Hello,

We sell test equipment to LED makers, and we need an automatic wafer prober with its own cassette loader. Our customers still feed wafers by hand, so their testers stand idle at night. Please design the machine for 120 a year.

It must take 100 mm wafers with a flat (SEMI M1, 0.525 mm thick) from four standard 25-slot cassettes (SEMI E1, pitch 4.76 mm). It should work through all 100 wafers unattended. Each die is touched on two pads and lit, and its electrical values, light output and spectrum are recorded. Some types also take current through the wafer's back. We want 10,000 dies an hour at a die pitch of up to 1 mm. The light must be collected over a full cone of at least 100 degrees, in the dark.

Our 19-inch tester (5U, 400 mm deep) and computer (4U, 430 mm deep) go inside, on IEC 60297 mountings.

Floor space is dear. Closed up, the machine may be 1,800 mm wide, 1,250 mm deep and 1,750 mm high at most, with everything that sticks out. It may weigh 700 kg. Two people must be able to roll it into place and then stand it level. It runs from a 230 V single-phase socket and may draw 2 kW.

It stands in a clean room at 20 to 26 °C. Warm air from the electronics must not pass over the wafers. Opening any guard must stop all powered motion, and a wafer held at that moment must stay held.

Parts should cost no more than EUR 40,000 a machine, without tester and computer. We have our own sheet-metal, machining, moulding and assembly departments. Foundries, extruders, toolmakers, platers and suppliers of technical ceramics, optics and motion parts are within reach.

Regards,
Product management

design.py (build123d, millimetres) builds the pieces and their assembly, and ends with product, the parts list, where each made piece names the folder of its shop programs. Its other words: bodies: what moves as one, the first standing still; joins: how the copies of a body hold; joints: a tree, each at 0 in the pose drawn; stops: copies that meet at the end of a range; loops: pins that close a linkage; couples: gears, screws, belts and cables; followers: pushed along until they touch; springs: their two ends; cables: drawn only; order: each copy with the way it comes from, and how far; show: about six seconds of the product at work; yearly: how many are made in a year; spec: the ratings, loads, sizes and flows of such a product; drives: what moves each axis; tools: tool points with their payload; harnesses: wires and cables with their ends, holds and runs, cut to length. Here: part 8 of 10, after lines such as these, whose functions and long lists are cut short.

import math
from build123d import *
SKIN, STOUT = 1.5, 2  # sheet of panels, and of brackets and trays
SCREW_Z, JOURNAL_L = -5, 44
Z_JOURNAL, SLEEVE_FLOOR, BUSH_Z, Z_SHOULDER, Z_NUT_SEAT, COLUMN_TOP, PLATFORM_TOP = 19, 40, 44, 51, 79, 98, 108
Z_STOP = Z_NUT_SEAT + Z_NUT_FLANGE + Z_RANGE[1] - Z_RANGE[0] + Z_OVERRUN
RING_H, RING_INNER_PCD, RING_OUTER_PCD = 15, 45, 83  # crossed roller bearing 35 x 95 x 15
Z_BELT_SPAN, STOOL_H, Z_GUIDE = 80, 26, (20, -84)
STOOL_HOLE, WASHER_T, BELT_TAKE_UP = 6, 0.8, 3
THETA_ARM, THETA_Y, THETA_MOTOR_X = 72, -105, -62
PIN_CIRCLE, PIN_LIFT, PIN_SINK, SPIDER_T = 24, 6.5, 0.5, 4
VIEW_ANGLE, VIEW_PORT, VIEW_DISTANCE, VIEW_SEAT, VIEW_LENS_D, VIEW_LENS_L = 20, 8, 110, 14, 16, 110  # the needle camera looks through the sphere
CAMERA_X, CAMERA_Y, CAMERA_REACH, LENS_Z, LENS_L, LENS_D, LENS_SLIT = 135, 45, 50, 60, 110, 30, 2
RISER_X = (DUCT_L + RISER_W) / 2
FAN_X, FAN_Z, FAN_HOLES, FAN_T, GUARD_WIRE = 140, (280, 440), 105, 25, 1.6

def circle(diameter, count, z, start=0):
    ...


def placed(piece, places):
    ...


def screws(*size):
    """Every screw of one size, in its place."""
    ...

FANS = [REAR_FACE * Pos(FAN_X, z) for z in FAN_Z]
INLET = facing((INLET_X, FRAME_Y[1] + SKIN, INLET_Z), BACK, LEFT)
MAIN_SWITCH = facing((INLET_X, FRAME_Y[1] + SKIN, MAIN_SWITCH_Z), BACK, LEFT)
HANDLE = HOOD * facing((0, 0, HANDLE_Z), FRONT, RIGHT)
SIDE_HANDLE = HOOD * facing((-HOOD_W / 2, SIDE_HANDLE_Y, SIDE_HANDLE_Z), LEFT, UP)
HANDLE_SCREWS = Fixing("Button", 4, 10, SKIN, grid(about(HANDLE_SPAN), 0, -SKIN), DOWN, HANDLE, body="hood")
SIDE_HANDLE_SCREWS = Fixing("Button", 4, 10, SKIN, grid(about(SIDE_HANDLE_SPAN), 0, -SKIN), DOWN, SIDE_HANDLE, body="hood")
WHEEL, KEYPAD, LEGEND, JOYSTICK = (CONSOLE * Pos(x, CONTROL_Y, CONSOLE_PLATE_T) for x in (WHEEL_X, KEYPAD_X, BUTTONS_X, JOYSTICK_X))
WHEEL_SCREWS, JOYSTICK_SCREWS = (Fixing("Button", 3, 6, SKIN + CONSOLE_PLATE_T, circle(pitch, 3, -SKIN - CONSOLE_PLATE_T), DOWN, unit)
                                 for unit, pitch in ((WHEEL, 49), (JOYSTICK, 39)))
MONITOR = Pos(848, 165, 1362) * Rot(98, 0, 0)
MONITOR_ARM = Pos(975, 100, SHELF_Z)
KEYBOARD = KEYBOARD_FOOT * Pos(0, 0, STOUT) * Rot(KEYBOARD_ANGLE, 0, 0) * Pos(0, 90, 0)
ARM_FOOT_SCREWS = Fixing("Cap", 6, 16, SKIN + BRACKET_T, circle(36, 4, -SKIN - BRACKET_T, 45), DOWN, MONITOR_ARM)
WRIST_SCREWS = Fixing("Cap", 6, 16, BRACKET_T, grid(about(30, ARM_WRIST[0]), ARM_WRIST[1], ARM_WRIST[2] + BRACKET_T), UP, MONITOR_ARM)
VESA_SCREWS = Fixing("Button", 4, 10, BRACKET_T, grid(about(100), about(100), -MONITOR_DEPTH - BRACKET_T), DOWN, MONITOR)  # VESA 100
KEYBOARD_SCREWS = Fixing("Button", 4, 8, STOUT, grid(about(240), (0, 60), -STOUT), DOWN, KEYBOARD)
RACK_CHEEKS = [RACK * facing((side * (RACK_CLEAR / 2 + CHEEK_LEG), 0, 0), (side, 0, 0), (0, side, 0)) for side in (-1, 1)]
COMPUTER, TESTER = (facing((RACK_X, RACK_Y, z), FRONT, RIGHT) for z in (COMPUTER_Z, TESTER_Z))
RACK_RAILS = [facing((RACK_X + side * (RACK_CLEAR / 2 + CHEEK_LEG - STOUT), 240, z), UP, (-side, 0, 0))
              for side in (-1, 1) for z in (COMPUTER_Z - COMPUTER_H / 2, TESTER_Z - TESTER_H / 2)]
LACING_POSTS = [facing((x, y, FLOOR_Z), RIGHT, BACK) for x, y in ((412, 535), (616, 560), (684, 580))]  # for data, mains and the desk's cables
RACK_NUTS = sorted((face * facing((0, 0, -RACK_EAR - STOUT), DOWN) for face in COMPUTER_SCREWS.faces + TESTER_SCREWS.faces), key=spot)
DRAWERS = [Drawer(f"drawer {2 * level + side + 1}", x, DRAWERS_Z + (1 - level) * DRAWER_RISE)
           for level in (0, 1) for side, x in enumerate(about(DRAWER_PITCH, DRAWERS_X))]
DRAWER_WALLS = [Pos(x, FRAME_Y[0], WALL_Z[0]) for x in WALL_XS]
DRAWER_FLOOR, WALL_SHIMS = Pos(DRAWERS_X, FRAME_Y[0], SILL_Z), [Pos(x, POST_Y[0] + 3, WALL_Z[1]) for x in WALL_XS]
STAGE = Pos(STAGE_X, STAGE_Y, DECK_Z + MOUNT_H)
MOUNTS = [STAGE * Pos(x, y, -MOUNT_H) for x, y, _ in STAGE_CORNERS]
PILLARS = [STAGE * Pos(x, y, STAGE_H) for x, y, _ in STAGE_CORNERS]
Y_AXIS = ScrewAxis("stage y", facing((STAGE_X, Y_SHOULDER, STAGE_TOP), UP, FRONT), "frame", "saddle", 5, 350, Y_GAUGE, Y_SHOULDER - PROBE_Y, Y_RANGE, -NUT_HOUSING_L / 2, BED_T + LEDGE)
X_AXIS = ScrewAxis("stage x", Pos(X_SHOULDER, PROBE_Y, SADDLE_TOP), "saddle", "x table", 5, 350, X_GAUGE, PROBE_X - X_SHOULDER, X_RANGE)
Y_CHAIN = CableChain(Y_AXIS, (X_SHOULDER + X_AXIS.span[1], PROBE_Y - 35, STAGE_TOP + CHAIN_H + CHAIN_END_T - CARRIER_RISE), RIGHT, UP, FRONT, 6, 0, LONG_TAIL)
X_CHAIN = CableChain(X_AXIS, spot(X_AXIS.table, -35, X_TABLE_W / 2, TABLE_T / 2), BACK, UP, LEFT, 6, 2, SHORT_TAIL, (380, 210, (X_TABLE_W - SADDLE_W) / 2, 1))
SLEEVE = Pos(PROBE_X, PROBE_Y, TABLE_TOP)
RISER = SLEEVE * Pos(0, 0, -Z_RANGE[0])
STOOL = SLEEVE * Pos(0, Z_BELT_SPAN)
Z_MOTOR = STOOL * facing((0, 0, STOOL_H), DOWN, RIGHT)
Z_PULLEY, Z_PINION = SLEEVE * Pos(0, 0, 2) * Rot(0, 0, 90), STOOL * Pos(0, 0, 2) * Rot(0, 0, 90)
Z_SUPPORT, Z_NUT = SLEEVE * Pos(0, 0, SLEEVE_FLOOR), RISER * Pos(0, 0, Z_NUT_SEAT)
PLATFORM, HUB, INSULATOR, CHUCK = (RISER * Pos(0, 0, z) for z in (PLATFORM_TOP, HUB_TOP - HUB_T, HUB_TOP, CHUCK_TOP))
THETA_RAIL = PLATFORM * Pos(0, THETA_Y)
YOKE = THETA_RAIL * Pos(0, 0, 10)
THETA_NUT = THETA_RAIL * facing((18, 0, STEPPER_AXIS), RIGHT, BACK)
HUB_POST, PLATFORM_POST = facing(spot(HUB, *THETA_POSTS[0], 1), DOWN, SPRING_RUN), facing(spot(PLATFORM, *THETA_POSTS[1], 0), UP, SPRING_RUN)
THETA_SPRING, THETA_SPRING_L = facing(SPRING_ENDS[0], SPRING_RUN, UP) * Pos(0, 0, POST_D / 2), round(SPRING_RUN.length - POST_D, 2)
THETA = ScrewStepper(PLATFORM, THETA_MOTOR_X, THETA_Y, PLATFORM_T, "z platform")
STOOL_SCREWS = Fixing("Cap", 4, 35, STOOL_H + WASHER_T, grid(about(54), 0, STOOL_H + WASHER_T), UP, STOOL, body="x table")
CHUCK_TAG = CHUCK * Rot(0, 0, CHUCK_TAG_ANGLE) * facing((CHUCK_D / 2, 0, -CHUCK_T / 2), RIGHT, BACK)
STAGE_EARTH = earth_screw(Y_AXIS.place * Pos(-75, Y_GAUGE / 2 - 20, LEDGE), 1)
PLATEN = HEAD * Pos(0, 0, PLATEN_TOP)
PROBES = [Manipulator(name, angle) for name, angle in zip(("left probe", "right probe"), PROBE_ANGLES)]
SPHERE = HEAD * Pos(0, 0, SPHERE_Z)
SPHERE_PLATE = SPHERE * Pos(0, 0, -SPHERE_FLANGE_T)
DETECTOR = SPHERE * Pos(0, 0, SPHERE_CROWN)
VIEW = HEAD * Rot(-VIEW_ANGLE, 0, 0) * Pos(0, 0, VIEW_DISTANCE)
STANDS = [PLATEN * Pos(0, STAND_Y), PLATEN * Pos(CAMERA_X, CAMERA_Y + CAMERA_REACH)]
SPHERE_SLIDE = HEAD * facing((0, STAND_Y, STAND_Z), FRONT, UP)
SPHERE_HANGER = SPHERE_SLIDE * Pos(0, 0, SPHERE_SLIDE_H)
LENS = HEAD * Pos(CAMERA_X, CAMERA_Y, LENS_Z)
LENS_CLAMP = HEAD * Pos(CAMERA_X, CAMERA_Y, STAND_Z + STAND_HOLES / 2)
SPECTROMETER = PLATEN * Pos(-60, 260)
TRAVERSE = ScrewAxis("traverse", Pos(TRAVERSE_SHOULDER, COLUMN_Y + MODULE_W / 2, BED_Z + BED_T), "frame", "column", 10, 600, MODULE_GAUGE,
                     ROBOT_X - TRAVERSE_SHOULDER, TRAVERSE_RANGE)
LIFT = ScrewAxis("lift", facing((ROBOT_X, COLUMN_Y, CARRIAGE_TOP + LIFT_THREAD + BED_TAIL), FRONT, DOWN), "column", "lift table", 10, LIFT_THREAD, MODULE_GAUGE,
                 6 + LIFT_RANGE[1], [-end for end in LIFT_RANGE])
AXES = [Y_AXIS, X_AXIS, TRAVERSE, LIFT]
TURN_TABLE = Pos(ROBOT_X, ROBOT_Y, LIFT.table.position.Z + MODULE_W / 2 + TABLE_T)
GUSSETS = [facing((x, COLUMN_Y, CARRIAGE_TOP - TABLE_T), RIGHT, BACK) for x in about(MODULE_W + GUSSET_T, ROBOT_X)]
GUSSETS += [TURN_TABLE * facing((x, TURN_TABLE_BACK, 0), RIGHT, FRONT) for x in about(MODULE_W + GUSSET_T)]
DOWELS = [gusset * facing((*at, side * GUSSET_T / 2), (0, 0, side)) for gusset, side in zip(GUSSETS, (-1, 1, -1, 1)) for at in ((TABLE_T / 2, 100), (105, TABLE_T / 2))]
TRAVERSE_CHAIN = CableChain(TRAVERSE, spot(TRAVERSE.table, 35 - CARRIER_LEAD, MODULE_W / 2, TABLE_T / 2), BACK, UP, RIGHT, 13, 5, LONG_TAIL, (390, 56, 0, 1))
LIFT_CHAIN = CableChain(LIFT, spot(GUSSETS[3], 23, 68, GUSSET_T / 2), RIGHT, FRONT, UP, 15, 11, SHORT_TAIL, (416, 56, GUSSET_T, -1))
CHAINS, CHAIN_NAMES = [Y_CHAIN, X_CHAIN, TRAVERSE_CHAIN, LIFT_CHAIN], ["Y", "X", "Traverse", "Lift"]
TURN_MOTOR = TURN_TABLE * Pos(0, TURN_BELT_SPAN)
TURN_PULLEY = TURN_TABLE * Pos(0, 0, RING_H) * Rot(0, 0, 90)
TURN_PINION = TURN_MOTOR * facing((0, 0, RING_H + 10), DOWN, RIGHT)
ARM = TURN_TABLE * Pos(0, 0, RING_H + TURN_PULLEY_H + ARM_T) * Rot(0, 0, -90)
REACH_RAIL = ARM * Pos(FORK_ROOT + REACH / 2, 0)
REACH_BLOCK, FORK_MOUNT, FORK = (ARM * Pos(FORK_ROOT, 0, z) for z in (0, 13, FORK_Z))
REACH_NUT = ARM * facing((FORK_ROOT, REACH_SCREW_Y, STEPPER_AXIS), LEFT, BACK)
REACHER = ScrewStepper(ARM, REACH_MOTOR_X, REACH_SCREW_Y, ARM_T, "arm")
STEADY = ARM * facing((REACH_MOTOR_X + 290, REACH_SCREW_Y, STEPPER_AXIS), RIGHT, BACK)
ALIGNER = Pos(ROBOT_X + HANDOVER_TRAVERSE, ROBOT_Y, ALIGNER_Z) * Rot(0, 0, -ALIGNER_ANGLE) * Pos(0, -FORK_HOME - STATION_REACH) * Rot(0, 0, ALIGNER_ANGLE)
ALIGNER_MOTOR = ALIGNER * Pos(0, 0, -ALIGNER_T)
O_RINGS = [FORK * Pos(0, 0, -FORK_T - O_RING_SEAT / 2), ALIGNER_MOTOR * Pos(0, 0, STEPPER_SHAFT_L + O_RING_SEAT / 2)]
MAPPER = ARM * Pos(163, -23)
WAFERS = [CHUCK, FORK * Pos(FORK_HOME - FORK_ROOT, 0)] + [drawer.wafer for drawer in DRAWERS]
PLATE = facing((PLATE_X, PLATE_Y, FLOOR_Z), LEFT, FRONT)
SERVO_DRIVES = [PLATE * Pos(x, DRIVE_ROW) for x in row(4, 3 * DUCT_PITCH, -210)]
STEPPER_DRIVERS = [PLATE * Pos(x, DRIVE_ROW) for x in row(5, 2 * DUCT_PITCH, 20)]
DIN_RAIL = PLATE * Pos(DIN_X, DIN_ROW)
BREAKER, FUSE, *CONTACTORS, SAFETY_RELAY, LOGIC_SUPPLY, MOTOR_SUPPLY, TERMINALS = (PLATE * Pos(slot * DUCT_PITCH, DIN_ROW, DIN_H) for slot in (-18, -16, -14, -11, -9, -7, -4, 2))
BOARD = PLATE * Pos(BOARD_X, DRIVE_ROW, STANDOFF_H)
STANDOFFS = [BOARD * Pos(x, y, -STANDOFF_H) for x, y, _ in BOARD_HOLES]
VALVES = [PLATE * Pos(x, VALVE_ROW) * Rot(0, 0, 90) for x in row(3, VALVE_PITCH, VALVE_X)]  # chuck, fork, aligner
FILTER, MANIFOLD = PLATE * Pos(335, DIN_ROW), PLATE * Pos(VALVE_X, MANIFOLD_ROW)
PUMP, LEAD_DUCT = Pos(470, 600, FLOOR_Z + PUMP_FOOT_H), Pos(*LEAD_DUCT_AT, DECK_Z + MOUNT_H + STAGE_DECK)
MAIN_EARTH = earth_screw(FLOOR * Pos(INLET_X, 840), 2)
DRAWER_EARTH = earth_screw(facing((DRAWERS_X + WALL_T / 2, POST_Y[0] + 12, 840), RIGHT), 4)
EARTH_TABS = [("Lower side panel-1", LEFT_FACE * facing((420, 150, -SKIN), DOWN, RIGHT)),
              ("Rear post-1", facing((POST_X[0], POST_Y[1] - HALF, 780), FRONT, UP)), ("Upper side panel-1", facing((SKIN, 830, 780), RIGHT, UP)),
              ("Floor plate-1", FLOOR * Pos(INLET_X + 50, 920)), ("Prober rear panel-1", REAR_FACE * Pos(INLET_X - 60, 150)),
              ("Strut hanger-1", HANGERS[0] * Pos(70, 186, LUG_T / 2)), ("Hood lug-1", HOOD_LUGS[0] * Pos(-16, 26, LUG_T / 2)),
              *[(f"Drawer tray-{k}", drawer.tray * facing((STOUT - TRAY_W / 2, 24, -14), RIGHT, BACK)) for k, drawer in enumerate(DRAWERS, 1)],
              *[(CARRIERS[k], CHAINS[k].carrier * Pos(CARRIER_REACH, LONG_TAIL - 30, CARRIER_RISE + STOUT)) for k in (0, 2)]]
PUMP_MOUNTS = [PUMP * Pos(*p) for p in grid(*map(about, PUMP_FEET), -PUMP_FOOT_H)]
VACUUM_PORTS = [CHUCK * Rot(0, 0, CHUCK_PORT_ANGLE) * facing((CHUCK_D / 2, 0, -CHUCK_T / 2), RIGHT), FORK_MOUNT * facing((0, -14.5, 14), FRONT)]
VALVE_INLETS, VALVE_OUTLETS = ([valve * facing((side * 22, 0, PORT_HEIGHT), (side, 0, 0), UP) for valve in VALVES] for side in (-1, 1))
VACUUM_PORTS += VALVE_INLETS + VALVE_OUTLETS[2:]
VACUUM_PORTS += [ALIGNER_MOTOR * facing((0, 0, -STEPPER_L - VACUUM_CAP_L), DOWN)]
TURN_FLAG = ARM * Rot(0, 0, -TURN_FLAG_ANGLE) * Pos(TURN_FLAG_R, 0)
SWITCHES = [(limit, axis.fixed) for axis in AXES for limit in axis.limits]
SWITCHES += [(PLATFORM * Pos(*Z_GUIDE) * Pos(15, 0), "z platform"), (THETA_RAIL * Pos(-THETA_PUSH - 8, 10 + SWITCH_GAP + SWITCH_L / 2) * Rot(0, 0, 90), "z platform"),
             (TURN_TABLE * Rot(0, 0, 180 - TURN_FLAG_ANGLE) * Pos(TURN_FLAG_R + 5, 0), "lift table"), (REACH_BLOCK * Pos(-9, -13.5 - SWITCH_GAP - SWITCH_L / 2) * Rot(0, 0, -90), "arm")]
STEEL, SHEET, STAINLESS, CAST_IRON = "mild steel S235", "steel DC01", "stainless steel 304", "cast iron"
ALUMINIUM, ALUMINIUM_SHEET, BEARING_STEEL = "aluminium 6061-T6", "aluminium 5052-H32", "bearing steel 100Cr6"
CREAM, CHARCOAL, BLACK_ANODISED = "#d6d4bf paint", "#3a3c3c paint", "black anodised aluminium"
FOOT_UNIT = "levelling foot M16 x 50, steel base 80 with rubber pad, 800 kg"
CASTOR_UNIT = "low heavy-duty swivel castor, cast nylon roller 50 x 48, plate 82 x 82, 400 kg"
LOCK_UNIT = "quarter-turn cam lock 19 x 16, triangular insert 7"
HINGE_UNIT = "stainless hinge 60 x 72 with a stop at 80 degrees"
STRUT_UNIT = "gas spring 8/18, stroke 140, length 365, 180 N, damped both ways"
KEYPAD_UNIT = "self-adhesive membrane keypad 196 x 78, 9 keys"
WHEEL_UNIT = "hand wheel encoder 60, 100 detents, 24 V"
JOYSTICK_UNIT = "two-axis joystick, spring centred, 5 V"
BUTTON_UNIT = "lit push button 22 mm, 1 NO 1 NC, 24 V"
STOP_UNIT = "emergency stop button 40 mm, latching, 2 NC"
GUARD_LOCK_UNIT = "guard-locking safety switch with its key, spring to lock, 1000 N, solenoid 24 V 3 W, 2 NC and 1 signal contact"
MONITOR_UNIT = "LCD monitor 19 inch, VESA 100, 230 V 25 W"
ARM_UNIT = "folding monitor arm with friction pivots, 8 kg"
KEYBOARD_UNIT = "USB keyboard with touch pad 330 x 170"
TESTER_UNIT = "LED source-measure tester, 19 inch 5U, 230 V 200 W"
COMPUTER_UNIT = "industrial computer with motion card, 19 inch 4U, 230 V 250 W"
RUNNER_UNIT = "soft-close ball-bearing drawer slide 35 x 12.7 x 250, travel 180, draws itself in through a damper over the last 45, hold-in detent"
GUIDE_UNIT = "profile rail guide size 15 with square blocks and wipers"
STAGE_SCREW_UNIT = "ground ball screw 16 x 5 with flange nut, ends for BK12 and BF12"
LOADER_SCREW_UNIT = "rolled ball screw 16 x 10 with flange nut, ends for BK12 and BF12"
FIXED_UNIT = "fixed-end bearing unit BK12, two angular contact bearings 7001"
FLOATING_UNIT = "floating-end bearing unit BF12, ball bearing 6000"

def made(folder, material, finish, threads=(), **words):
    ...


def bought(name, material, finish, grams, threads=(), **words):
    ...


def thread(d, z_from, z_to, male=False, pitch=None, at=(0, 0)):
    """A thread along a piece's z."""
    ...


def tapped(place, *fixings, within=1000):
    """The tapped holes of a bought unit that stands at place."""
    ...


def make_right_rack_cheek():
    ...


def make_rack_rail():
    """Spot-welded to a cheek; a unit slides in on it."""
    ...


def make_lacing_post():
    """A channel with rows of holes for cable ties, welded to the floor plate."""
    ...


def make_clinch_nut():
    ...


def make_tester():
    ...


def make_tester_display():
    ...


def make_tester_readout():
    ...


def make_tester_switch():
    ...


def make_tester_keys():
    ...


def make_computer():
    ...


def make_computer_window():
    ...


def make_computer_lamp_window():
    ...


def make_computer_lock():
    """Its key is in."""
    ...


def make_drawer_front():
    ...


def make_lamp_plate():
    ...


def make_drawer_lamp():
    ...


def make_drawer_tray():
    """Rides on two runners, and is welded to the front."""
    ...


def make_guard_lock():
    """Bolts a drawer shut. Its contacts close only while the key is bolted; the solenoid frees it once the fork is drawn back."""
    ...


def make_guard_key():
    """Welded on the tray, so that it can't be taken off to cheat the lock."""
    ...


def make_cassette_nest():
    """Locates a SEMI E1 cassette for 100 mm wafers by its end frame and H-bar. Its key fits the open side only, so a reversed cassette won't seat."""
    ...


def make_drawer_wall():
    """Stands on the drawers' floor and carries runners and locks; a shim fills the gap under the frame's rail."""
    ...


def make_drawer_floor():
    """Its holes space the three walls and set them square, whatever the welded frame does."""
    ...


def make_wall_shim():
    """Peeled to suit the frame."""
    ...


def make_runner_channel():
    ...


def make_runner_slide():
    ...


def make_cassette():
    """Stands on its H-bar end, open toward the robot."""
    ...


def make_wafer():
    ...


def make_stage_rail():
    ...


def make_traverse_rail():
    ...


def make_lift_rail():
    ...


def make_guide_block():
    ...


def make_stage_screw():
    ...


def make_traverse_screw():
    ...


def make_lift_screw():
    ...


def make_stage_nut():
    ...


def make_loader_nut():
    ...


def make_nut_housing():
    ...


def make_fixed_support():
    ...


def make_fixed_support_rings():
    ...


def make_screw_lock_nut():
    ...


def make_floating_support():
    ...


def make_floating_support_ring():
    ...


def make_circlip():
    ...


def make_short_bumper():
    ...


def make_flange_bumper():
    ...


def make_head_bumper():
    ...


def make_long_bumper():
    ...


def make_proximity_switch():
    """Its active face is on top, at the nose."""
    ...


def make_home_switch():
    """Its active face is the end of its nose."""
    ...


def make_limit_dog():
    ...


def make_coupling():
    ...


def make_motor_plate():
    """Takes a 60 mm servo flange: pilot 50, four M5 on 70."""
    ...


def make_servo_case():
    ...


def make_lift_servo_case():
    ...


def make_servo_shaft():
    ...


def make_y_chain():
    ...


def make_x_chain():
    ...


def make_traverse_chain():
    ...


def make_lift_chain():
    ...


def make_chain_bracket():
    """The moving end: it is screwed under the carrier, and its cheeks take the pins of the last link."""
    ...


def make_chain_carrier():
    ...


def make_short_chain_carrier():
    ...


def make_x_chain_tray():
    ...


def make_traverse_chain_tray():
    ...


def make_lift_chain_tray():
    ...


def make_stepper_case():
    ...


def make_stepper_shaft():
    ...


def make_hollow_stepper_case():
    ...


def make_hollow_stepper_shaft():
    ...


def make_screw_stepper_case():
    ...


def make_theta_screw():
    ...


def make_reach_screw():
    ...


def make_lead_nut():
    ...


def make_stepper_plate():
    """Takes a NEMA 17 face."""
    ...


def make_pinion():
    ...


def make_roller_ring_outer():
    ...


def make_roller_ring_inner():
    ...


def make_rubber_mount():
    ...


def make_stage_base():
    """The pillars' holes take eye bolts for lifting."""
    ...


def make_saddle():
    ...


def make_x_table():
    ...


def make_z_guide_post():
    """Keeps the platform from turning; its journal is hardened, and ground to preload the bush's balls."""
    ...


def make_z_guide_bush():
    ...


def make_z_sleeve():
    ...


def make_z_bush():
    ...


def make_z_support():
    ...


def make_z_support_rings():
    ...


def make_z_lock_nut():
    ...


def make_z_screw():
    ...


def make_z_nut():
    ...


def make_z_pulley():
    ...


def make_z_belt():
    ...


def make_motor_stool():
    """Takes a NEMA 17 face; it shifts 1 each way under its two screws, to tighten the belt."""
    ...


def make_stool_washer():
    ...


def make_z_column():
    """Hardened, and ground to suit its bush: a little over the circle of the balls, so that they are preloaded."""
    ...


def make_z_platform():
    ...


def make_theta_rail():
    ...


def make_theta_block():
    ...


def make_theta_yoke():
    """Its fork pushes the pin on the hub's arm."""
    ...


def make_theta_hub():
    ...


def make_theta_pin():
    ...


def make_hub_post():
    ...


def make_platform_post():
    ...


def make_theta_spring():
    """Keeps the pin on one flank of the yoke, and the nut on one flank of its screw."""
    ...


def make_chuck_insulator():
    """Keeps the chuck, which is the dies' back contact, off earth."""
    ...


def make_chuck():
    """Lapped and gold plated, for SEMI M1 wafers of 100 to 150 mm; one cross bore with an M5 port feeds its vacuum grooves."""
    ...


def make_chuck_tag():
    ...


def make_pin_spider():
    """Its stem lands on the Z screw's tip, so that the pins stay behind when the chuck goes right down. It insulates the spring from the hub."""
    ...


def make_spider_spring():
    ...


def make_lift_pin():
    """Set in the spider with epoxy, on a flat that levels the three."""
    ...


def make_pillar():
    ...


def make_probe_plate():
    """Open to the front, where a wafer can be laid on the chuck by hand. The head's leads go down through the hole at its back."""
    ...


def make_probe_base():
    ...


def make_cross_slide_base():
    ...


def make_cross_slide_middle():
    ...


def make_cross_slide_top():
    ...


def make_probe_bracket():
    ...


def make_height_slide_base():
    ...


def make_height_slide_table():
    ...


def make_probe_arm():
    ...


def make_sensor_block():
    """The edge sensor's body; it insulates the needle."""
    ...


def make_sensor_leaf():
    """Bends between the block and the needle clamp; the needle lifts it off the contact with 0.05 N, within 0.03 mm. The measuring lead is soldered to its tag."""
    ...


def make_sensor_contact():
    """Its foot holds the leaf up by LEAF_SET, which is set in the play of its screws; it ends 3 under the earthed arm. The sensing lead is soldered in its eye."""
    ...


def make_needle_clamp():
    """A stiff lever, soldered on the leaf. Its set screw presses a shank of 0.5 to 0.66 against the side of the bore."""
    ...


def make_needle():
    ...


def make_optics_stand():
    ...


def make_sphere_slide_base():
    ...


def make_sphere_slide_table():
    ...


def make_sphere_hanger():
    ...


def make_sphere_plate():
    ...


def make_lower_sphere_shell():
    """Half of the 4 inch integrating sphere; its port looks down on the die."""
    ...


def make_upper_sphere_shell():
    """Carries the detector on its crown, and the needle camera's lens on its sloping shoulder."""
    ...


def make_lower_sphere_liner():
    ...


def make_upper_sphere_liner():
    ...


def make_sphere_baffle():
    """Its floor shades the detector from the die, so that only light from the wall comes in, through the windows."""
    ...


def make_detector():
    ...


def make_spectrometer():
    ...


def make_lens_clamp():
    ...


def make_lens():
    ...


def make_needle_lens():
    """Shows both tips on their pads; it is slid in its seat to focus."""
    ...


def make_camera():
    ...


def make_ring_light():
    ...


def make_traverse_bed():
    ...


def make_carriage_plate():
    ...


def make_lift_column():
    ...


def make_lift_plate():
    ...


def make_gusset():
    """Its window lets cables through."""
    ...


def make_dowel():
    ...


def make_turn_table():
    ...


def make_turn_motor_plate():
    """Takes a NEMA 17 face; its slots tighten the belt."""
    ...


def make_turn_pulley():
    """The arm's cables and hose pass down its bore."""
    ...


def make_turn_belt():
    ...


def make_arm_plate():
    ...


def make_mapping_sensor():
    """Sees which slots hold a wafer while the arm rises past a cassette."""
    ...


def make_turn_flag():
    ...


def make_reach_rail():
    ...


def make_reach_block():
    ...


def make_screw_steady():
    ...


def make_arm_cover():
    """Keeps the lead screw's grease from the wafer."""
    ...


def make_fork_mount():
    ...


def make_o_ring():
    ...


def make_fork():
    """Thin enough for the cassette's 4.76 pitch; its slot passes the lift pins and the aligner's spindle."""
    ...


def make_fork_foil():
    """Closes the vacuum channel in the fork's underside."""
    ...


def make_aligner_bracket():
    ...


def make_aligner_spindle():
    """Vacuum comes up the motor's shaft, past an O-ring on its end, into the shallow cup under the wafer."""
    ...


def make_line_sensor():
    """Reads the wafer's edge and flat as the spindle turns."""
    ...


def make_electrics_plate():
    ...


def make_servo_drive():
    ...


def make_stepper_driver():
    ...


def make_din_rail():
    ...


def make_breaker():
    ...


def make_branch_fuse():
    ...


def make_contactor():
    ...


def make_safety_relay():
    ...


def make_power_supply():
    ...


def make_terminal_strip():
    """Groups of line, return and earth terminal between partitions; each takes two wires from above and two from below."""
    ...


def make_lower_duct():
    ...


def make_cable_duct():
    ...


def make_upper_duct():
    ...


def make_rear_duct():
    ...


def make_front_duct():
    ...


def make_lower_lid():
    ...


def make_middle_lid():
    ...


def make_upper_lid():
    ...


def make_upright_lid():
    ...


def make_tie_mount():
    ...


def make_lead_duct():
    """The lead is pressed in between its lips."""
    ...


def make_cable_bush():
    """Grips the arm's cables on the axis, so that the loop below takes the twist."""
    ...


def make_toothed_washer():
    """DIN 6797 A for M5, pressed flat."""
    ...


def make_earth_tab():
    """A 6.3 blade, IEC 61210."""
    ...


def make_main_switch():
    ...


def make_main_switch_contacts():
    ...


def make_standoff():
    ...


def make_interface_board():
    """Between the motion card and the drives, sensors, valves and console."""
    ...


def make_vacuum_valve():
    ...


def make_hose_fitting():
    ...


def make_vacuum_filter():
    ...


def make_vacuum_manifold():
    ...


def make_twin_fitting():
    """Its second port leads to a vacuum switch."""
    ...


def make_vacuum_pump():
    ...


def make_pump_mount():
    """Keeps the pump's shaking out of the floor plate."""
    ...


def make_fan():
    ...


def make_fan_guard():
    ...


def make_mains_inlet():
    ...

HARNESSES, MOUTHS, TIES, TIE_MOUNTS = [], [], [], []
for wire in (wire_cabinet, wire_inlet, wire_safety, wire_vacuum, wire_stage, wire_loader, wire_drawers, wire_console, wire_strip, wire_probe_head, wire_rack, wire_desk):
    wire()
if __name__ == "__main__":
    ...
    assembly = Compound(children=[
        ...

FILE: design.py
        RACK_CHEEKS[1] * make_right_rack_cheek(),  # Right rack cheek-1
        *placed(make_rack_rail(), RACK_RAILS),  # Rack rail
        *placed(make_lacing_post(), LACING_POSTS),  # Lacing post
        *placed(make_clinch_nut(), RACK_NUTS),  # Clinch nut
        TESTER * make_tester(),  # Tester-1
        TESTER * make_tester_display(),  # Tester display-1
        TESTER * make_tester_readout(),  # Tester readout-1
        TESTER * make_tester_switch(),  # Tester switch-1
        TESTER * make_tester_keys(),  # Tester keys-1
        COMPUTER * make_computer(),  # Computer-1
        COMPUTER * make_computer_window(),  # Computer window-1
        COMPUTER * make_computer_lamp_window(),  # Computer lamp window-1
        COMPUTER * make_computer_lock(),  # Computer lock-1
        *placed(make_drawer_front(), [drawer.front for drawer in DRAWERS]),  # Drawer front
        *placed(make_lamp_plate(), [drawer.front for drawer in DRAWERS[1:]]),  # Lamp plate
        *placed(make_drawer_lamp(), [lamp for drawer in DRAWERS for lamp in drawer.lamps]),  # Drawer lamp
        *placed(make_drawer_tray(), [drawer.tray for drawer in DRAWERS]),  # Drawer tray
        *placed(make_cassette_nest(), [drawer.nest for drawer in DRAWERS]),  # Cassette nest
        *placed(make_drawer_wall(), DRAWER_WALLS),  # Drawer wall
        DRAWER_FLOOR * make_drawer_floor(),  # Drawer floor-1
        *placed(make_wall_shim(), WALL_SHIMS),  # Wall shim
        *placed(make_guard_lock(), [drawer.lock for drawer in DRAWERS]),  # Guard lock
        *placed(make_guard_key(), [drawer.key for drawer in DRAWERS]),  # Guard key
        *placed(make_runner_channel(), [runner for drawer in DRAWERS for runner in drawer.runners]),  # Runner channel
        *placed(make_runner_slide(), [runner for drawer in DRAWERS for runner in drawer.runners]),  # Runner slide
        *placed(make_cassette(), [drawer.cassette for drawer in DRAWERS]),  # Cassette
        *placed(make_wafer(), WAFERS),  # Wafer
        *placed(make_stage_rail(), Y_AXIS.rails + X_AXIS.rails),  # Stage rail
        *placed(make_traverse_rail(), TRAVERSE.rails),  # Traverse rail
        *placed(make_lift_rail(), LIFT.rails),  # Lift rail
        *placed(make_guide_block(), [place for axis in AXES for place in axis.blocks]),  # Guide block
        *placed(make_stage_screw(), [Y_AXIS.screw, X_AXIS.screw]),  # Stage screw
        TRAVERSE.screw * make_traverse_screw(),  # Traverse screw-1
        LIFT.screw * make_lift_screw(),  # Lift screw-1
        *placed(make_stage_nut(), [Y_AXIS.nut, X_AXIS.nut]),  # Stage nut
        *placed(make_loader_nut(), [TRAVERSE.nut, LIFT.nut]),  # Loader nut
        *placed(make_nut_housing(), [axis.nut for axis in AXES]),  # Nut housing
        *placed(make_fixed_support(), [axis.screw for axis in AXES]),  # Fixed support
        *placed(make_fixed_support_rings(), [axis.screw for axis in AXES]),  # Fixed support rings
        *placed(make_screw_lock_nut(), [axis.lock_nut for axis in AXES]),  # Screw lock nut
        *placed(make_floating_support(), [axis.tail for axis in AXES]),  # Floating support
        *placed(make_floating_support_ring(), [axis.tail for axis in AXES]),  # Floating support ring
        *placed(make_circlip(), [axis.tail * Pos(0, 0, 4) for axis in AXES]),  # Circlip
        *placed(make_short_bumper(), [axis.bumpers[1] for axis in AXES[1:]]),  # Short bumper
        X_AXIS.bumpers[0] * make_flange_bumper(),  # Flange bumper-1
        *placed(make_head_bumper(), [axis.bumpers[0] for axis in (Y_AXIS, TRAVERSE, LIFT)]),  # Head bumper
        Y_AXIS.bumpers[1] * make_long_bumper(),  # Long bumper-1
        *placed(make_proximity_switch(), [SWITCHES[k][0] for k in (*range(8), 10)]),  # Proximity switch
        *placed(make_home_switch(), [SWITCHES[k][0] for k in (8, 9, 11)]),  # Home switch
        *placed(make_limit_dog(), [dog for axis in AXES for dog in axis.dogs]),  # Limit dog
        *placed(make_coupling(), [axis.coupling for axis in AXES]),  # Coupling
        *placed(make_motor_plate(), [axis.motor for axis in AXES]),  # Motor plate
        *placed(make_servo_case(), [axis.motor for axis in AXES[:3]]),  # Servo case
        LIFT.motor * make_lift_servo_case(),  # Lift servo case-1
        *placed(make_servo_shaft(), [axis.motor for axis in AXES[:3]]),  # Servo shaft
        LIFT.motor * make_servo_shaft(),  # Lift servo shaft-1
        Y_CHAIN.place * make_y_chain(),  # Y chain-1
        X_CHAIN.place * make_x_chain(),  # X chain-1
        TRAVERSE_CHAIN.place * make_traverse_chain(),  # Traverse chain-1
        LIFT_CHAIN.place * make_lift_chain(),  # Lift chain-1
        *placed(make_chain_bracket(), [chain.end for chain in CHAINS]),  # Chain bracket
        *placed(make_chain_carrier(), [Y_CHAIN.carrier, TRAVERSE_CHAIN.carrier]),  # Chain carrier
        *placed(make_short_chain_carrier(), [X_CHAIN.carrier, LIFT_CHAIN.carrier]),  # Short chain carrier
        X_CHAIN.tray * make_x_chain_tray(),  # X chain tray-1
        TRAVERSE_CHAIN.tray * make_traverse_chain_tray(),  # Traverse chain tray-1
        LIFT_CHAIN.tray * make_lift_chain_tray(),  # Lift chain tray-1
        *placed(make_stepper_case(), [Z_MOTOR, TURN_MOTOR]),  # Stepper case
        *placed(make_stepper_shaft(), [Z_MOTOR * Rot(0, 0, -90), TURN_MOTOR]),  # Stepper shaft
        ALIGNER_MOTOR * make_hollow_stepper_case(),  # Hollow stepper case-1
        ALIGNER_MOTOR * make_hollow_stepper_shaft(),  # Hollow stepper shaft-1
        *placed(make_screw_stepper_case(), [THETA.motor, REACHER.motor]),  # Screw stepper case
        THETA.motor * make_theta_screw(),  # Theta screw-1
        REACHER.motor * make_reach_screw(),  # Reach screw-1
        *placed(make_lead_nut(), [THETA_NUT, REACH_NUT]),  # Lead nut
        *placed(make_stepper_plate(), [THETA.motor, REACHER.motor]),  # Stepper plate
        *placed(make_pinion(), [Z_PINION, TURN_PINION]),  # Pinion
        *placed(make_roller_ring_outer(), [PLATFORM, TURN_TABLE]),  # Roller ring outer
        *placed(make_roller_ring_inner(), [PLATFORM, TURN_TABLE]),  # Roller ring inner
        *placed(make_rubber_mount(), MOUNTS),  # Rubber mount
        STAGE * make_stage_base(),  # Stage base-1
        X_AXIS.place * make_saddle(),  # Saddle-1
        X_AXIS.table * make_x_table(),  # X table-1
        SLEEVE * Pos(*Z_GUIDE) * make_z_guide_post(),  # Z guide post-1
        PLATFORM * Pos(*Z_GUIDE) * make_z_guide_bush(),  # Z guide bush-1
        SLEEVE * make_z_sleeve(),  # Z sleeve-1
        SLEEVE * Pos(0, 0, BUSH_Z) * make_z_bush(),  # Z bush-1
        Z_SUPPORT * make_z_support(),  # Z support-1
        SLEEVE * make_z_support_rings(),  # Z support rings-1
        *placed(make_z_lock_nut(), [SLEEVE * Pos(0, 0, z) for z in (Z_JOURNAL, Z_STOP)]),  # Z lock nut
        SLEEVE * make_z_screw(),  # Z screw-1
        Z_NUT * make_z_nut(),  # Z nut-1
        Z_PULLEY * make_z_pulley(),  # Z pulley-1
        SLEEVE * Pos(0, 0, 3.5) * make_z_belt(),  # Z belt-1
        STOOL * make_motor_stool(),  # Motor stool-1
        *placed(make_stool_washer(), [face * Pos(0, 0, -WASHER_T) for face in STOOL_SCREWS.faces]),  # Stool washer
        RISER * make_z_column(),  # Z column-1
        PLATFORM * make_z_platform(),  # Z platform-1
        THETA_RAIL * make_theta_rail(),  # Theta rail-1
        THETA_RAIL * make_theta_block(),  # Theta block-1

        YOKE * make_theta_yoke(),  # Theta yoke-1
        HUB * make_theta_hub(),  # Theta hub-1
        HUB * Pos(0, -THETA_ARM, 1) * make_theta_pin(),  # Theta pin-1
        HUB_POST * make_hub_post(),  # Hub post-1
        PLATFORM_POST * make_platform_post(),  # Platform post-1
        THETA_SPRING * make_theta_spring(),  # Theta spring-1
        INSULATOR * make_chuck_insulator(),  # Chuck insulator-1
        CHUCK * make_chuck(),  # Chuck-1
        CHUCK_TAG * make_chuck_tag(),  # Chuck tag-1
        INSULATOR * make_pin_spider(),  # Pin spider-1
        INSULATOR * Pos(0, 0, SPIDER_T) * make_spider_spring(),  # Spider spring-1
        *placed(make_lift_pin(), [INSULATOR * Pos(*p) for p in circle(PIN_CIRCLE, 3, 0)]),  # Lift pin
        *placed(make_pillar(), PILLARS),  # Pillar
        PLATEN * make_probe_plate(),  # Probe plate-1
        *placed(make_probe_base(), [probe.base for probe in PROBES]),  # Probe base
        *placed(make_cross_slide_base(), [probe.stage for probe in PROBES]),  # Cross slide base
        *placed(make_cross_slide_middle(), [probe.stage for probe in PROBES]),  # Cross slide middle
        *placed(make_cross_slide_top(), [probe.cross for probe in PROBES]),  # Cross slide top
        *placed(make_probe_bracket(), [probe.bracket for probe in PROBES]),  # Probe bracket
        *placed(make_height_slide_base(), [probe.slide for probe in PROBES]),  # Height slide base
        *placed(make_height_slide_table(), [probe.slide for probe in PROBES]),  # Height slide table
        *placed(make_probe_arm(), [probe.place for probe in PROBES]),  # Probe arm
        *placed(make_sensor_block(), [probe.place for probe in PROBES]),  # Sensor block
        *placed(make_sensor_leaf(), [probe.place for probe in PROBES]),  # Sensor leaf
        *placed(make_sensor_contact(), [probe.place for probe in PROBES]),  # Sensor contact
        *placed(make_needle_clamp(), [probe.place for probe in PROBES]),  # Needle clamp
        *placed(make_needle(), [probe.place for probe in PROBES]),  # Needle
        *placed(make_optics_stand(), STANDS),  # Optics stand
        SPHERE_SLIDE * make_sphere_slide_base(),  # Sphere slide base-1
        SPHERE_SLIDE * make_sphere_slide_table(),  # Sphere slide table-1
        SPHERE_HANGER * make_sphere_hanger(),  # Sphere hanger-1
        SPHERE_PLATE * make_sphere_plate(),  # Sphere plate-1
        SPHERE * make_lower_sphere_shell(),  # Lower sphere shell-1
        SPHERE * make_upper_sphere_shell(),  # Upper sphere shell-1
        SPHERE * make_lower_sphere_liner(),  # Lower sphere liner-1
        SPHERE * make_upper_sphere_liner(),  # Upper sphere liner-1
        SPHERE * make_sphere_baffle(),  # Sphere baffle-1
        DETECTOR * make_detector(),  # Detector-1
        SPECTROMETER * make_spectrometer(),  # Spectrometer-1
        LENS_CLAMP * make_lens_clamp(),  # Lens clamp-1
        LENS * make_lens(),  # Lens-1
        VIEW * make_needle_lens(),  # Needle lens-1
        *placed(make_camera(), [LENS * Pos(0, 0, LENS_L), VIEW * Pos(0, 0, VIEW_LENS_L)]),  # Camera
        LENS * make_ring_light(),  # Ring light-1
        TRAVERSE.place * make_traverse_bed(),  # Traverse bed-1
        TRAVERSE.table * make_carriage_plate(),  # Carriage plate-1
        LIFT.place * make_lift_column(),  # Lift column-1
        LIFT.table * make_lift_plate(),  # Lift plate-1
        *placed(make_gusset(), GUSSETS),  # Gusset
        *placed(make_dowel(), DOWELS),  # Dowel
        TURN_TABLE * make_turn_table(),  # Turn table-1
        TURN_MOTOR * make_turn_motor_plate(),  # Turn motor plate-1
        TURN_PULLEY * make_turn_pulley(),  # Turn pulley-1
        TURN_TABLE * Pos(0, 0, RING_H + 2.5) * make_turn_belt(),  # Turn belt-1
        ARM * make_arm_plate(),  # Arm plate-1
        TURN_FLAG * make_turn_flag(),  # Turn flag-1
        REACH_RAIL * make_reach_rail(),  # Reach rail-1
        REACH_BLOCK * make_reach_block(),  # Reach block-1
        STEADY * make_screw_steady(),  # Screw steady-1
        ARM * make_arm_cover(),  # Arm cover-1
        MAPPER * make_mapping_sensor(),  # Mapping sensor-1
        FORK_MOUNT * make_fork_mount(),  # Fork mount-1
        FORK * make_fork(),  # Fork-1
        FORK * make_fork_foil(),  # Fork foil-1
        *placed(make_o_ring(), O_RINGS),  # O ring
        ALIGNER * make_aligner_bracket(),  # Aligner bracket-1
        ALIGNER * make_aligner_spindle(),  # Aligner spindle-1
        ALIGNER * make_line_sensor(),  # Line sensor-1
        PLATE * make_electrics_plate(),  # Electrics plate-1
        *placed(make_servo_drive(), SERVO_DRIVES),  # Servo drive
        *placed(make_stepper_driver(), STEPPER_DRIVERS),  # Stepper driver
        DIN_RAIL * make_din_rail(),  # DIN rail-1
        BREAKER * make_breaker(),  # Breaker-1
        FUSE * make_branch_fuse(),  # Branch fuse-1
        *placed(make_contactor(), CONTACTORS),  # Contactor
        SAFETY_RELAY * make_safety_relay(),  # Safety relay-1
        *placed(make_power_supply(), [LOGIC_SUPPLY, MOTOR_SUPPLY]),  # Power supply
        TERMINALS * make_terminal_strip(),  # Terminal strip-1
        PLATE * make_lower_duct(),  # Lower duct-1
        PLATE * make_cable_duct(),  # Cable duct-1
        PLATE * make_upper_duct(),  # Upper duct-1
        PLATE * make_rear_duct(),  # Rear duct-1
        PLATE * make_front_duct(),  # Front duct-1
        PLATE * make_lower_lid(),  # Lower lid-1
        PLATE * make_middle_lid(),  # Middle lid-1
        PLATE * make_upper_lid(),  # Upper lid-1
        *placed(make_upright_lid(), [PLATE, PLATE * Pos(2 * RISER_X, 0)]),  # Upright lid
        *placed(make_tie_mount(), [face for _, face in TIE_MOUNTS]),  # Tie mount
        LEAD_DUCT * make_lead_duct(),  # Lead duct-1
        TURN_TABLE * make_cable_bush(),  # Cable bush-1
        *placed(make_earth_tab(), [place for _, place in EARTH_TABS]),  # Earth tab
        *placed(make_toothed_washer(), STAGE_EARTH.faces + MAIN_EARTH.faces + DRAWER_EARTH.faces),  # Toothed washer
        MAIN_SWITCH * make_main_switch(),  # Main switch-1
        MAIN_SWITCH * Pos(0, 0, -SKIN) * make_main_switch_contacts(),  # Main switch contacts-1
        *placed(make_standoff(), STANDOFFS),  # Standoff
        BOARD * make_interface_board(),  # Interface board-1
        *placed(make_vacuum_valve(), VALVES),  # Vacuum valve
        *placed(make_hose_fitting(), VACUUM_PORTS),  # Hose fitting
        FILTER * make_vacuum_filter(),  # Vacuum filter-1
        MANIFOLD * make_vacuum_manifold(),  # Vacuum manifold-1
        *placed(make_twin_fitting(), VALVE_OUTLETS[:2]),  # Twin fitting
        PUMP * make_vacuum_pump(),  # Vacuum pump-1
        *placed(make_pump_mount(), PUMP_MOUNTS),  # Pump mount
        *placed(make_fan(), FANS),  # Fan
        *placed(make_fan_guard(), [fan * Pos(0, 0, FAN_T) for fan in FANS]),  # Fan guard
        INLET * make_mains_inlet(),  # Mains inlet-1
        *screws("Button", 3, 6),  # Button screw M3x6
        *screws("Button", 3, 8),  # Button screw M3x8
        *screws("Button", 4, 6),  # Button screw M4x6
        *screws("Button", 4, 8),  # Button screw M4x8
        *screws("Button", 4, 10),  # Button screw M4x10
        *screws("Button", 5, 8),  # Button screw M5x8
        *screws("Button", 5, 10),  # Button screw M5x10
        *screws("Cap", 2, 5),  # Cap screw M2x5
        *screws("Cap", 3, 6),  # Cap screw M3x6
        *screws("Cap", 3, 8),  # Cap screw M3x8
        *screws("Cap", 3, 10),  # Cap screw M3x10
        *screws("Cap", 3, 12),  # Cap screw M3x12
        *screws("Cap", 3, 16),  # Cap screw M3x16
        *screws("Cap", 3, 25),  # Cap screw M3x25
        *screws("Cap", 4, 10),  # Cap screw M4x10
        *screws("Cap", 4, 12),  # Cap screw M4x12
        *screws("Cap", 4, 16),  # Cap screw M4x16
        *screws("Cap", 4, 20),  # Cap screw M4x20
        *screws("Cap", 4, 25),  # Cap screw M4x25
        *screws("Cap", 4, 35),  # Cap screw M4x35
        *screws("Cap", 4, 40),  # Cap screw M4x40
        *screws("Cap", 5, 12),  # Cap screw M5x12
        *screws("Cap", 5, 16),  # Cap screw M5x16
        *screws("Cap", 5, 20),  # Cap screw M5x20
        *screws("Cap", 6, 12),  # Cap screw M6x12
        *screws("Cap", 6, 16),  # Cap screw M6x16
        *screws("Cap", 6, 25),  # Cap screw M6x25
        *screws("Cap", 6, 45),  # Cap screw M6x45
        *screws("Cap", 8, 25),  # Cap screw M8x25
        *screws("Cap", 10, 50),  # Cap screw M10x50
        *screws("Set", 2, 3),  # Set screw M2x3
        *screws("Set", 3, 5),  # Set screw M3x5
        *screws("Set", 3, 6),  # Set screw M3x6
        *screws("Set", 4, 6),  # Set screw M4x6
    ])


# ---------------------------------------------------------------- pieces and bodies
def copies(name, first, last):
    return [f"{name}-{k}" for k in range(first, last + 1)]


def mounts_on(*bases):
    """The tie mounts that are stuck on these copies, with their places."""
    return {f"Tie mount-{k}": face for k, (base, face) in enumerate(TIE_MOUNTS, 1) if base in bases}


def tabs_on(*bases):
    """The earth tabs that are welded to these copies, with their places."""
    return {f"Earth tab-{k}": face for k, (base, face) in enumerate(EARTH_TABS, 1) if base in bases}


SCREW_STANDARD = {"Cap": "ISO4762", "Button": "ISO7380", "Set": "ISO4026"}
PIECES = {
    "Base beam": made("base_beam", STEEL, CHARCOAL),
    "Base tie": made("base_tie", STEEL, CHARCOAL),
    "Base cap": made("base_cap", STEEL, CHARCOAL),
    "Foot boss": made("foot_boss", STEEL, CHARCOAL),
    "Floor plate": made("floor_plate", STEEL, CHARCOAL),
    "Bed pad": made("bed_pad", STEEL, CHARCOAL),
    "Rack shroud": made("rack_shroud", SHEET, CHARCOAL),
    "Shroud lid": made("shroud_lid", SHEET, CHARCOAL),
    "Front post": made("front_post", STEEL, CHARCOAL),
    "Rear post": made("rear_post", STEEL, CHARCOAL),
    "Upper post": made("upper_post", STEEL, CHARCOAL),
    "Prober rail": made("prober_rail", STEEL, CHARCOAL),
    "Drawer sill": made("drawer_sill", STEEL, CHARCOAL),
    "Drawer rail": made("drawer_rail", STEEL, CHARCOAL),
    "Loader rail": made("loader_rail", STEEL, CHARCOAL),
    "Side rail": made("side_rail", STEEL, CHARCOAL),
    "Stage bearer": made("stage_bearer", STEEL, CHARCOAL),
    "Bearer sleeve": made("bearer_sleeve", STEEL, CHARCOAL),
    "Roof beam": made("roof_beam", STEEL, CHARCOAL),
    "Roof rail": made("roof_rail", STEEL, CHARCOAL),
    "Strut hanger": made("strut_hanger", STEEL, CHARCOAL),
    "Lock keeper": made("lock_keeper", STEEL, CHARCOAL),
    "Levelling foot": bought(FOOT_UNIT, "steel", "steel", 560, [thread(16, 21, 70, True)]),
    "Foot pad": bought(FOOT_UNIT, "rubber", "black rubber", 24),
    "Foot nut": {"bought": "ISO4035 M16"},
    "Castor fork": bought(CASTOR_UNIT, "steel", "zinc steel", 760),
    "Castor wheel": bought(CASTOR_UNIT, "PA6", "black plastic", 100),
    "Lower front panel": made("lower_front_panel", SHEET, CREAM),
    "Upper front panel": made("upper_front_panel", SHEET, CREAM),
    "Panel cleat": made("panel_cleat", SHEET, CREAM),
    "Rack reveal": made("rack_reveal", SHEET, CREAM),
    "Service cover": made("service_cover", SHEET, CREAM),
    "Switch well": made("switch_well", SHEET, "#a9a79c paint"),
    "Lower side panel": made("lower_side_panel", SHEET, CREAM),
    "Upper side panel": made("upper_side_panel", SHEET, CREAM),
    "Panel pin": made("panel_pin", STEEL, CREAM),
    "Left wall": made("left_wall", SHEET, CREAM),
    "Right panel": made("right_panel", SHEET, CREAM),
    "Air filter": bought("black carbon filter pad 480 x 160 x 12, ISO ePM1 60 %, self-adhesive rim", "felt", "black rubber", 60),
    "Prober rear panel": made("prober_rear_panel", SHEET, CREAM),
    "Loader rear panel": made("loader_rear_panel", SHEET, CREAM),
    "Shelf panel": made("shelf_panel", SHEET, CREAM),
    "Roof panel": made("roof_panel", SHEET, CREAM),
    "Panel stiffener": made("panel_stiffener", SHEET, CREAM),
    "Deck sheet": made("deck_sheet", SHEET, "black paint"),
    "Deck grommet": bought("open grommet for a 40 mm hole", "rubber", "black rubber", 5),
    "Grommet": bought("slit grommet for a 25 mm hole", "rubber", "black rubber", 3),
    "Lower light wall": made("lower_light_wall", SHEET, "black paint"),
    "Upper light wall": made("upper_light_wall", SHEET, "black paint"),
    "Front light stop": made("front_light_stop", "foam", "black rubber"),
    "Rear light stop": made("rear_light_stop", "foam", "black rubber"),
    "Flush pull": bought("snap-in flush pull 108 x 42", "ABS", "black plastic", 22),
    "Lock barrel": bought(LOCK_UNIT, "zinc", "chrome", 40, [thread(19, 0, -16, True, 1)]),
    "Lock nut": bought(LOCK_UNIT, "steel", "zinc steel", 3, [thread(19, 0, -3, False, 1)]),
    "Lock cam": bought(LOCK_UNIT, "steel", "zinc steel", 7),
    "Hood shell": made("hood_shell", SHEET, CREAM),
    "Left hood cheek": made("left_hood_cheek", SHEET, CREAM),
    "Right hood cheek": made("right_hood_cheek", SHEET, CREAM),
    "Hood lug": made("hood_lug", STEEL, CREAM),
    "Hinge pad": made("hinge_pad", STEEL, CREAM),
    "Catch bracket": made("catch_bracket", STEEL, CHARCOAL),
    "Hood catch": bought("magnetic catch 46 x 14, 4 kg", "ABS", "black plastic", 14),
    "Hood seal": made("hood_seal", "foam", "black rubber"),
    "Light lip": made("light_lip", SHEET, CREAM),
    "Hood handle": bought("bar handle 154 x 40, M4", "aluminium", "aluminium", 90, tapped(HANDLE, HANDLE_SCREWS)),
    "Side handle": bought("bar handle 106 x 40, M4", "aluminium", "aluminium", 72, tapped(SIDE_HANDLE, SIDE_HANDLE_SCREWS)),
    "Hinge fixed leaf": bought(HINGE_UNIT, STAINLESS, "steel", 95),
    "Hinge moving leaf": bought(HINGE_UNIT, STAINLESS, "steel", 60),
    "Gas spring rod": bought(STRUT_UNIT, "steel C45", "chrome", 95),
    "Gas spring tube": bought(STRUT_UNIT, STEEL, "black paint", 133),
    "Strut pin": bought("shoulder screw 8 x 10.5, M6", "steel", "blackened steel", 10, [thread(6, 0, -6, True)]),
    "Hood switch": bought("coded magnetic safety switch 36 x 36, 2 NC, 24 V", "PBT-GF30", "#c0281e plastic", 45),
    "Hood magnet": bought("coded magnet for a safety switch 36 x 16 x 13, self-adhesive", "PBT-GF30", "#c0281e plastic", 20),
    "Console shell": made("console_shell", SHEET, CREAM),
    "Console end": made("console_end", SHEET, CREAM),
    "Console back": made("console_back", STEEL, CREAM),
    "Console plate": made("console_plate", ALUMINIUM_SHEET, "#6f7173 paint"),
    "Legend plate": made("legend_plate", ALUMINIUM_SHEET, "black paint"),
    "Keypad": bought(KEYPAD_UNIT, "PC", "black plastic", 20),
    "Key mat": bought(KEYPAD_UNIT, "PC", "#2f9bd6 plastic", 11),
    "Hand wheel case": bought(WHEEL_UNIT, "ABS", "black plastic", 60, tapped(WHEEL, WHEEL_SCREWS)),
    "Hand wheel dial": bought(WHEEL_UNIT, "aluminium", "aluminium", 120),
    "Joystick base": bought(JOYSTICK_UNIT, "PA6", "black plastic", 60, tapped(JOYSTICK, JOYSTICK_SCREWS)),
    "Joystick lever": bought(JOYSTICK_UNIT, "PA6", "black plastic", 40),
    "Button bezel": bought(BUTTON_UNIT, "zinc", "chrome", 22, [thread(22, 0, -16, True, 1)]),
    "Green button": bought(BUTTON_UNIT, "PC", "#16867c plastic", 3),
    "Amber button": bought(BUTTON_UNIT, "PC", "#d9731c plastic", 3),
    "Red button": bought(BUTTON_UNIT, "PC", "#a3222b plastic", 3),
    "Contact block": bought(BUTTON_UNIT, "PA6", "black plastic", 30, [thread(22, 0, -12, False, 1)]),
    "Stop guard": bought("guard collar 84 x 42 for a 22 mm emergency stop, SEMI S2", "PA6", "#f0b80a plastic", 25),
    "Stop button": bought(STOP_UNIT, "PA6", "#c0281e plastic", 35, [thread(22, 0, -16, True, 1)]),
    "Stop contacts": bought(STOP_UNIT, "PA6", "black plastic", 35, [thread(22, 0, -12, False, 1)]),
    "Vacuum switch": bought("digital vacuum switch 30 x 30, 0 to -101 kPa, 24 V, snap-in", "ABS", "#5a5c5e plastic", 45),
    "Monitor": bought(MONITOR_UNIT, "ABS", "black plastic", 2500, tapped(MONITOR, VESA_SCREWS)),
    "Monitor screen": bought(MONITOR_UNIT, "glass", "#1c1e22 plastic", 240),
    "Monitor arm foot": bought(ARM_UNIT, "aluminium", "black paint", 800, tapped(MONITOR_ARM, ARM_FOOT_SCREWS)),
    "Monitor arm link": bought(ARM_UNIT, "aluminium", "black paint", 750, tapped(MONITOR_ARM, WRIST_SCREWS)),
    "Arm backing plate": made("arm_backing_plate", STEEL, "zinc steel"),
    "Monitor bracket": made("monitor_bracket", STEEL, "black paint"),
    "Keyboard rest": made("keyboard_rest", SHEET, "black paint"),
    "Keyboard": bought(KEYBOARD_UNIT, "ABS", "black plastic", 600, tapped(KEYBOARD, KEYBOARD_SCREWS)),
    "Keyboard keys": bought(KEYBOARD_UNIT, "ABS", "#77797b plastic", 120),
    "Left rack cheek": made("left_rack_cheek", SHEET, "#55534b paint"),
    "Right rack cheek": made("right_rack_cheek", SHEET, "#55534b paint"),
    "Rack rail": made("rack_rail", SHEET, "#55534b paint"),
    "Lacing post": made("lacing_post", SHEET, CHARCOAL),
    "Clinch nut": {"bought": "CLINCH M5"},
    "Tester": bought(TESTER_UNIT, "steel", "#a39d8e paint", 12000),
    "Tester display": bought(TESTER_UNIT, "glass", "#4a5049 plastic", 22),
    "Tester readout": bought(TESTER_UNIT, "PC", "black plastic", 2),
    "Tester switch": bought(TESTER_UNIT, "PC", "#a3222b plastic", 3),
    "Tester keys": bought(TESTER_UNIT, "PC", "#58a9a0 plastic", 26),
    "Computer": bought(COMPUTER_UNIT, "steel", "#8b8974 paint", 14000),
    "Computer window": bought(COMPUTER_UNIT, "PC", "#1f2426 plastic", 12),
    "Computer lamp window": bought(COMPUTER_UNIT, "PC", "#1f2426 plastic", 6),
    "Computer lock": bought(COMPUTER_UNIT, "zinc", "chrome", 12),
    "Drawer front": made("drawer_front", SHEET, CREAM),
    "Lamp plate": made("lamp_plate", ALUMINIUM_SHEET, "black paint"),
    "Drawer lamp": bought("snap-in LED lamp 8, 24 V 0.3 W", "PC", "#5c6a62 plastic", 3),
    "Drawer tray": made("drawer_tray", SHEET, CREAM),
    "Cassette nest": made("cassette_nest", "acetal (POM)", "black plastic"),
    "Drawer wall": made("drawer_wall", ALUMINIUM, "aluminium"),
    "Drawer floor": made("drawer_floor", ALUMINIUM_SHEET, "aluminium"),
    "Wall shim": bought("laminated peel-off shim washer 15 x 5.5 x 2", STAINLESS, "steel", 2.4),
    "Guard lock": bought(GUARD_LOCK_UNIT, "PBT-GF30", "#c0281e plastic", 260),
    "Guard key": bought("bent actuator key for a guard-locking safety switch", STEEL, CREAM, 20),
    "Runner channel": bought(RUNNER_UNIT, "steel", "zinc steel", 170),
    "Runner slide": bought(RUNNER_UNIT, "steel", "zinc steel", 100),
    "Cassette": bought("wafer cassette 100 mm, 25 slots at 4.76, SEMI E1", "PP", "#2b2b2b plastic", 150),
    "Wafer": bought("LED wafer 100 mm, SEMI M1 outline", "sapphire", "#8f93b8 plastic", 16, prop=True),
    "Stage rail": bought(GUIDE_UNIT, "steel", "steel", 667),
    "Traverse rail": bought(GUIDE_UNIT, "steel", "steel", 1015),
    "Lift rail": bought(GUIDE_UNIT, "steel", "steel", 1102),
    "Guide block": bought(GUIDE_UNIT, "steel", "steel", 180, tapped(X_AXIS.blocks[0], X_AXIS.block_screws, within=25)),
    "Stage screw": bought(STAGE_SCREW_UNIT, "steel", "steel", 590, [thread(12, -JOURNAL_L, -32, True, 1)]),
    "Traverse screw": bought(LOADER_SCREW_UNIT, "steel", "steel", 980, [thread(12, -JOURNAL_L, -32, True, 1)]),
    "Lift screw": bought(LOADER_SCREW_UNIT, "steel", "steel", 1070, [thread(12, -JOURNAL_L, -32, True, 1)]),
    "Stage nut": bought(STAGE_SCREW_UNIT, "steel", "steel", 220),
    "Loader nut": bought(LOADER_SCREW_UNIT, "steel", "steel", 241),
    "Nut housing": made("nut_housing", ALUMINIUM, "aluminium"),
    "Fixed support": bought(FIXED_UNIT, "steel", "blackened steel", 361),
    "Fixed support rings": bought(FIXED_UNIT, "steel", "steel", 39),
    "Screw lock nut": bought("bearing lock nut M12 x 1, 22 x 8", "steel", "blackened steel", 17, [thread(12, 0, 8, False, 1)]),
    "Floating support": bought(FLOATING_UNIT, "steel", "blackened steel", 290),
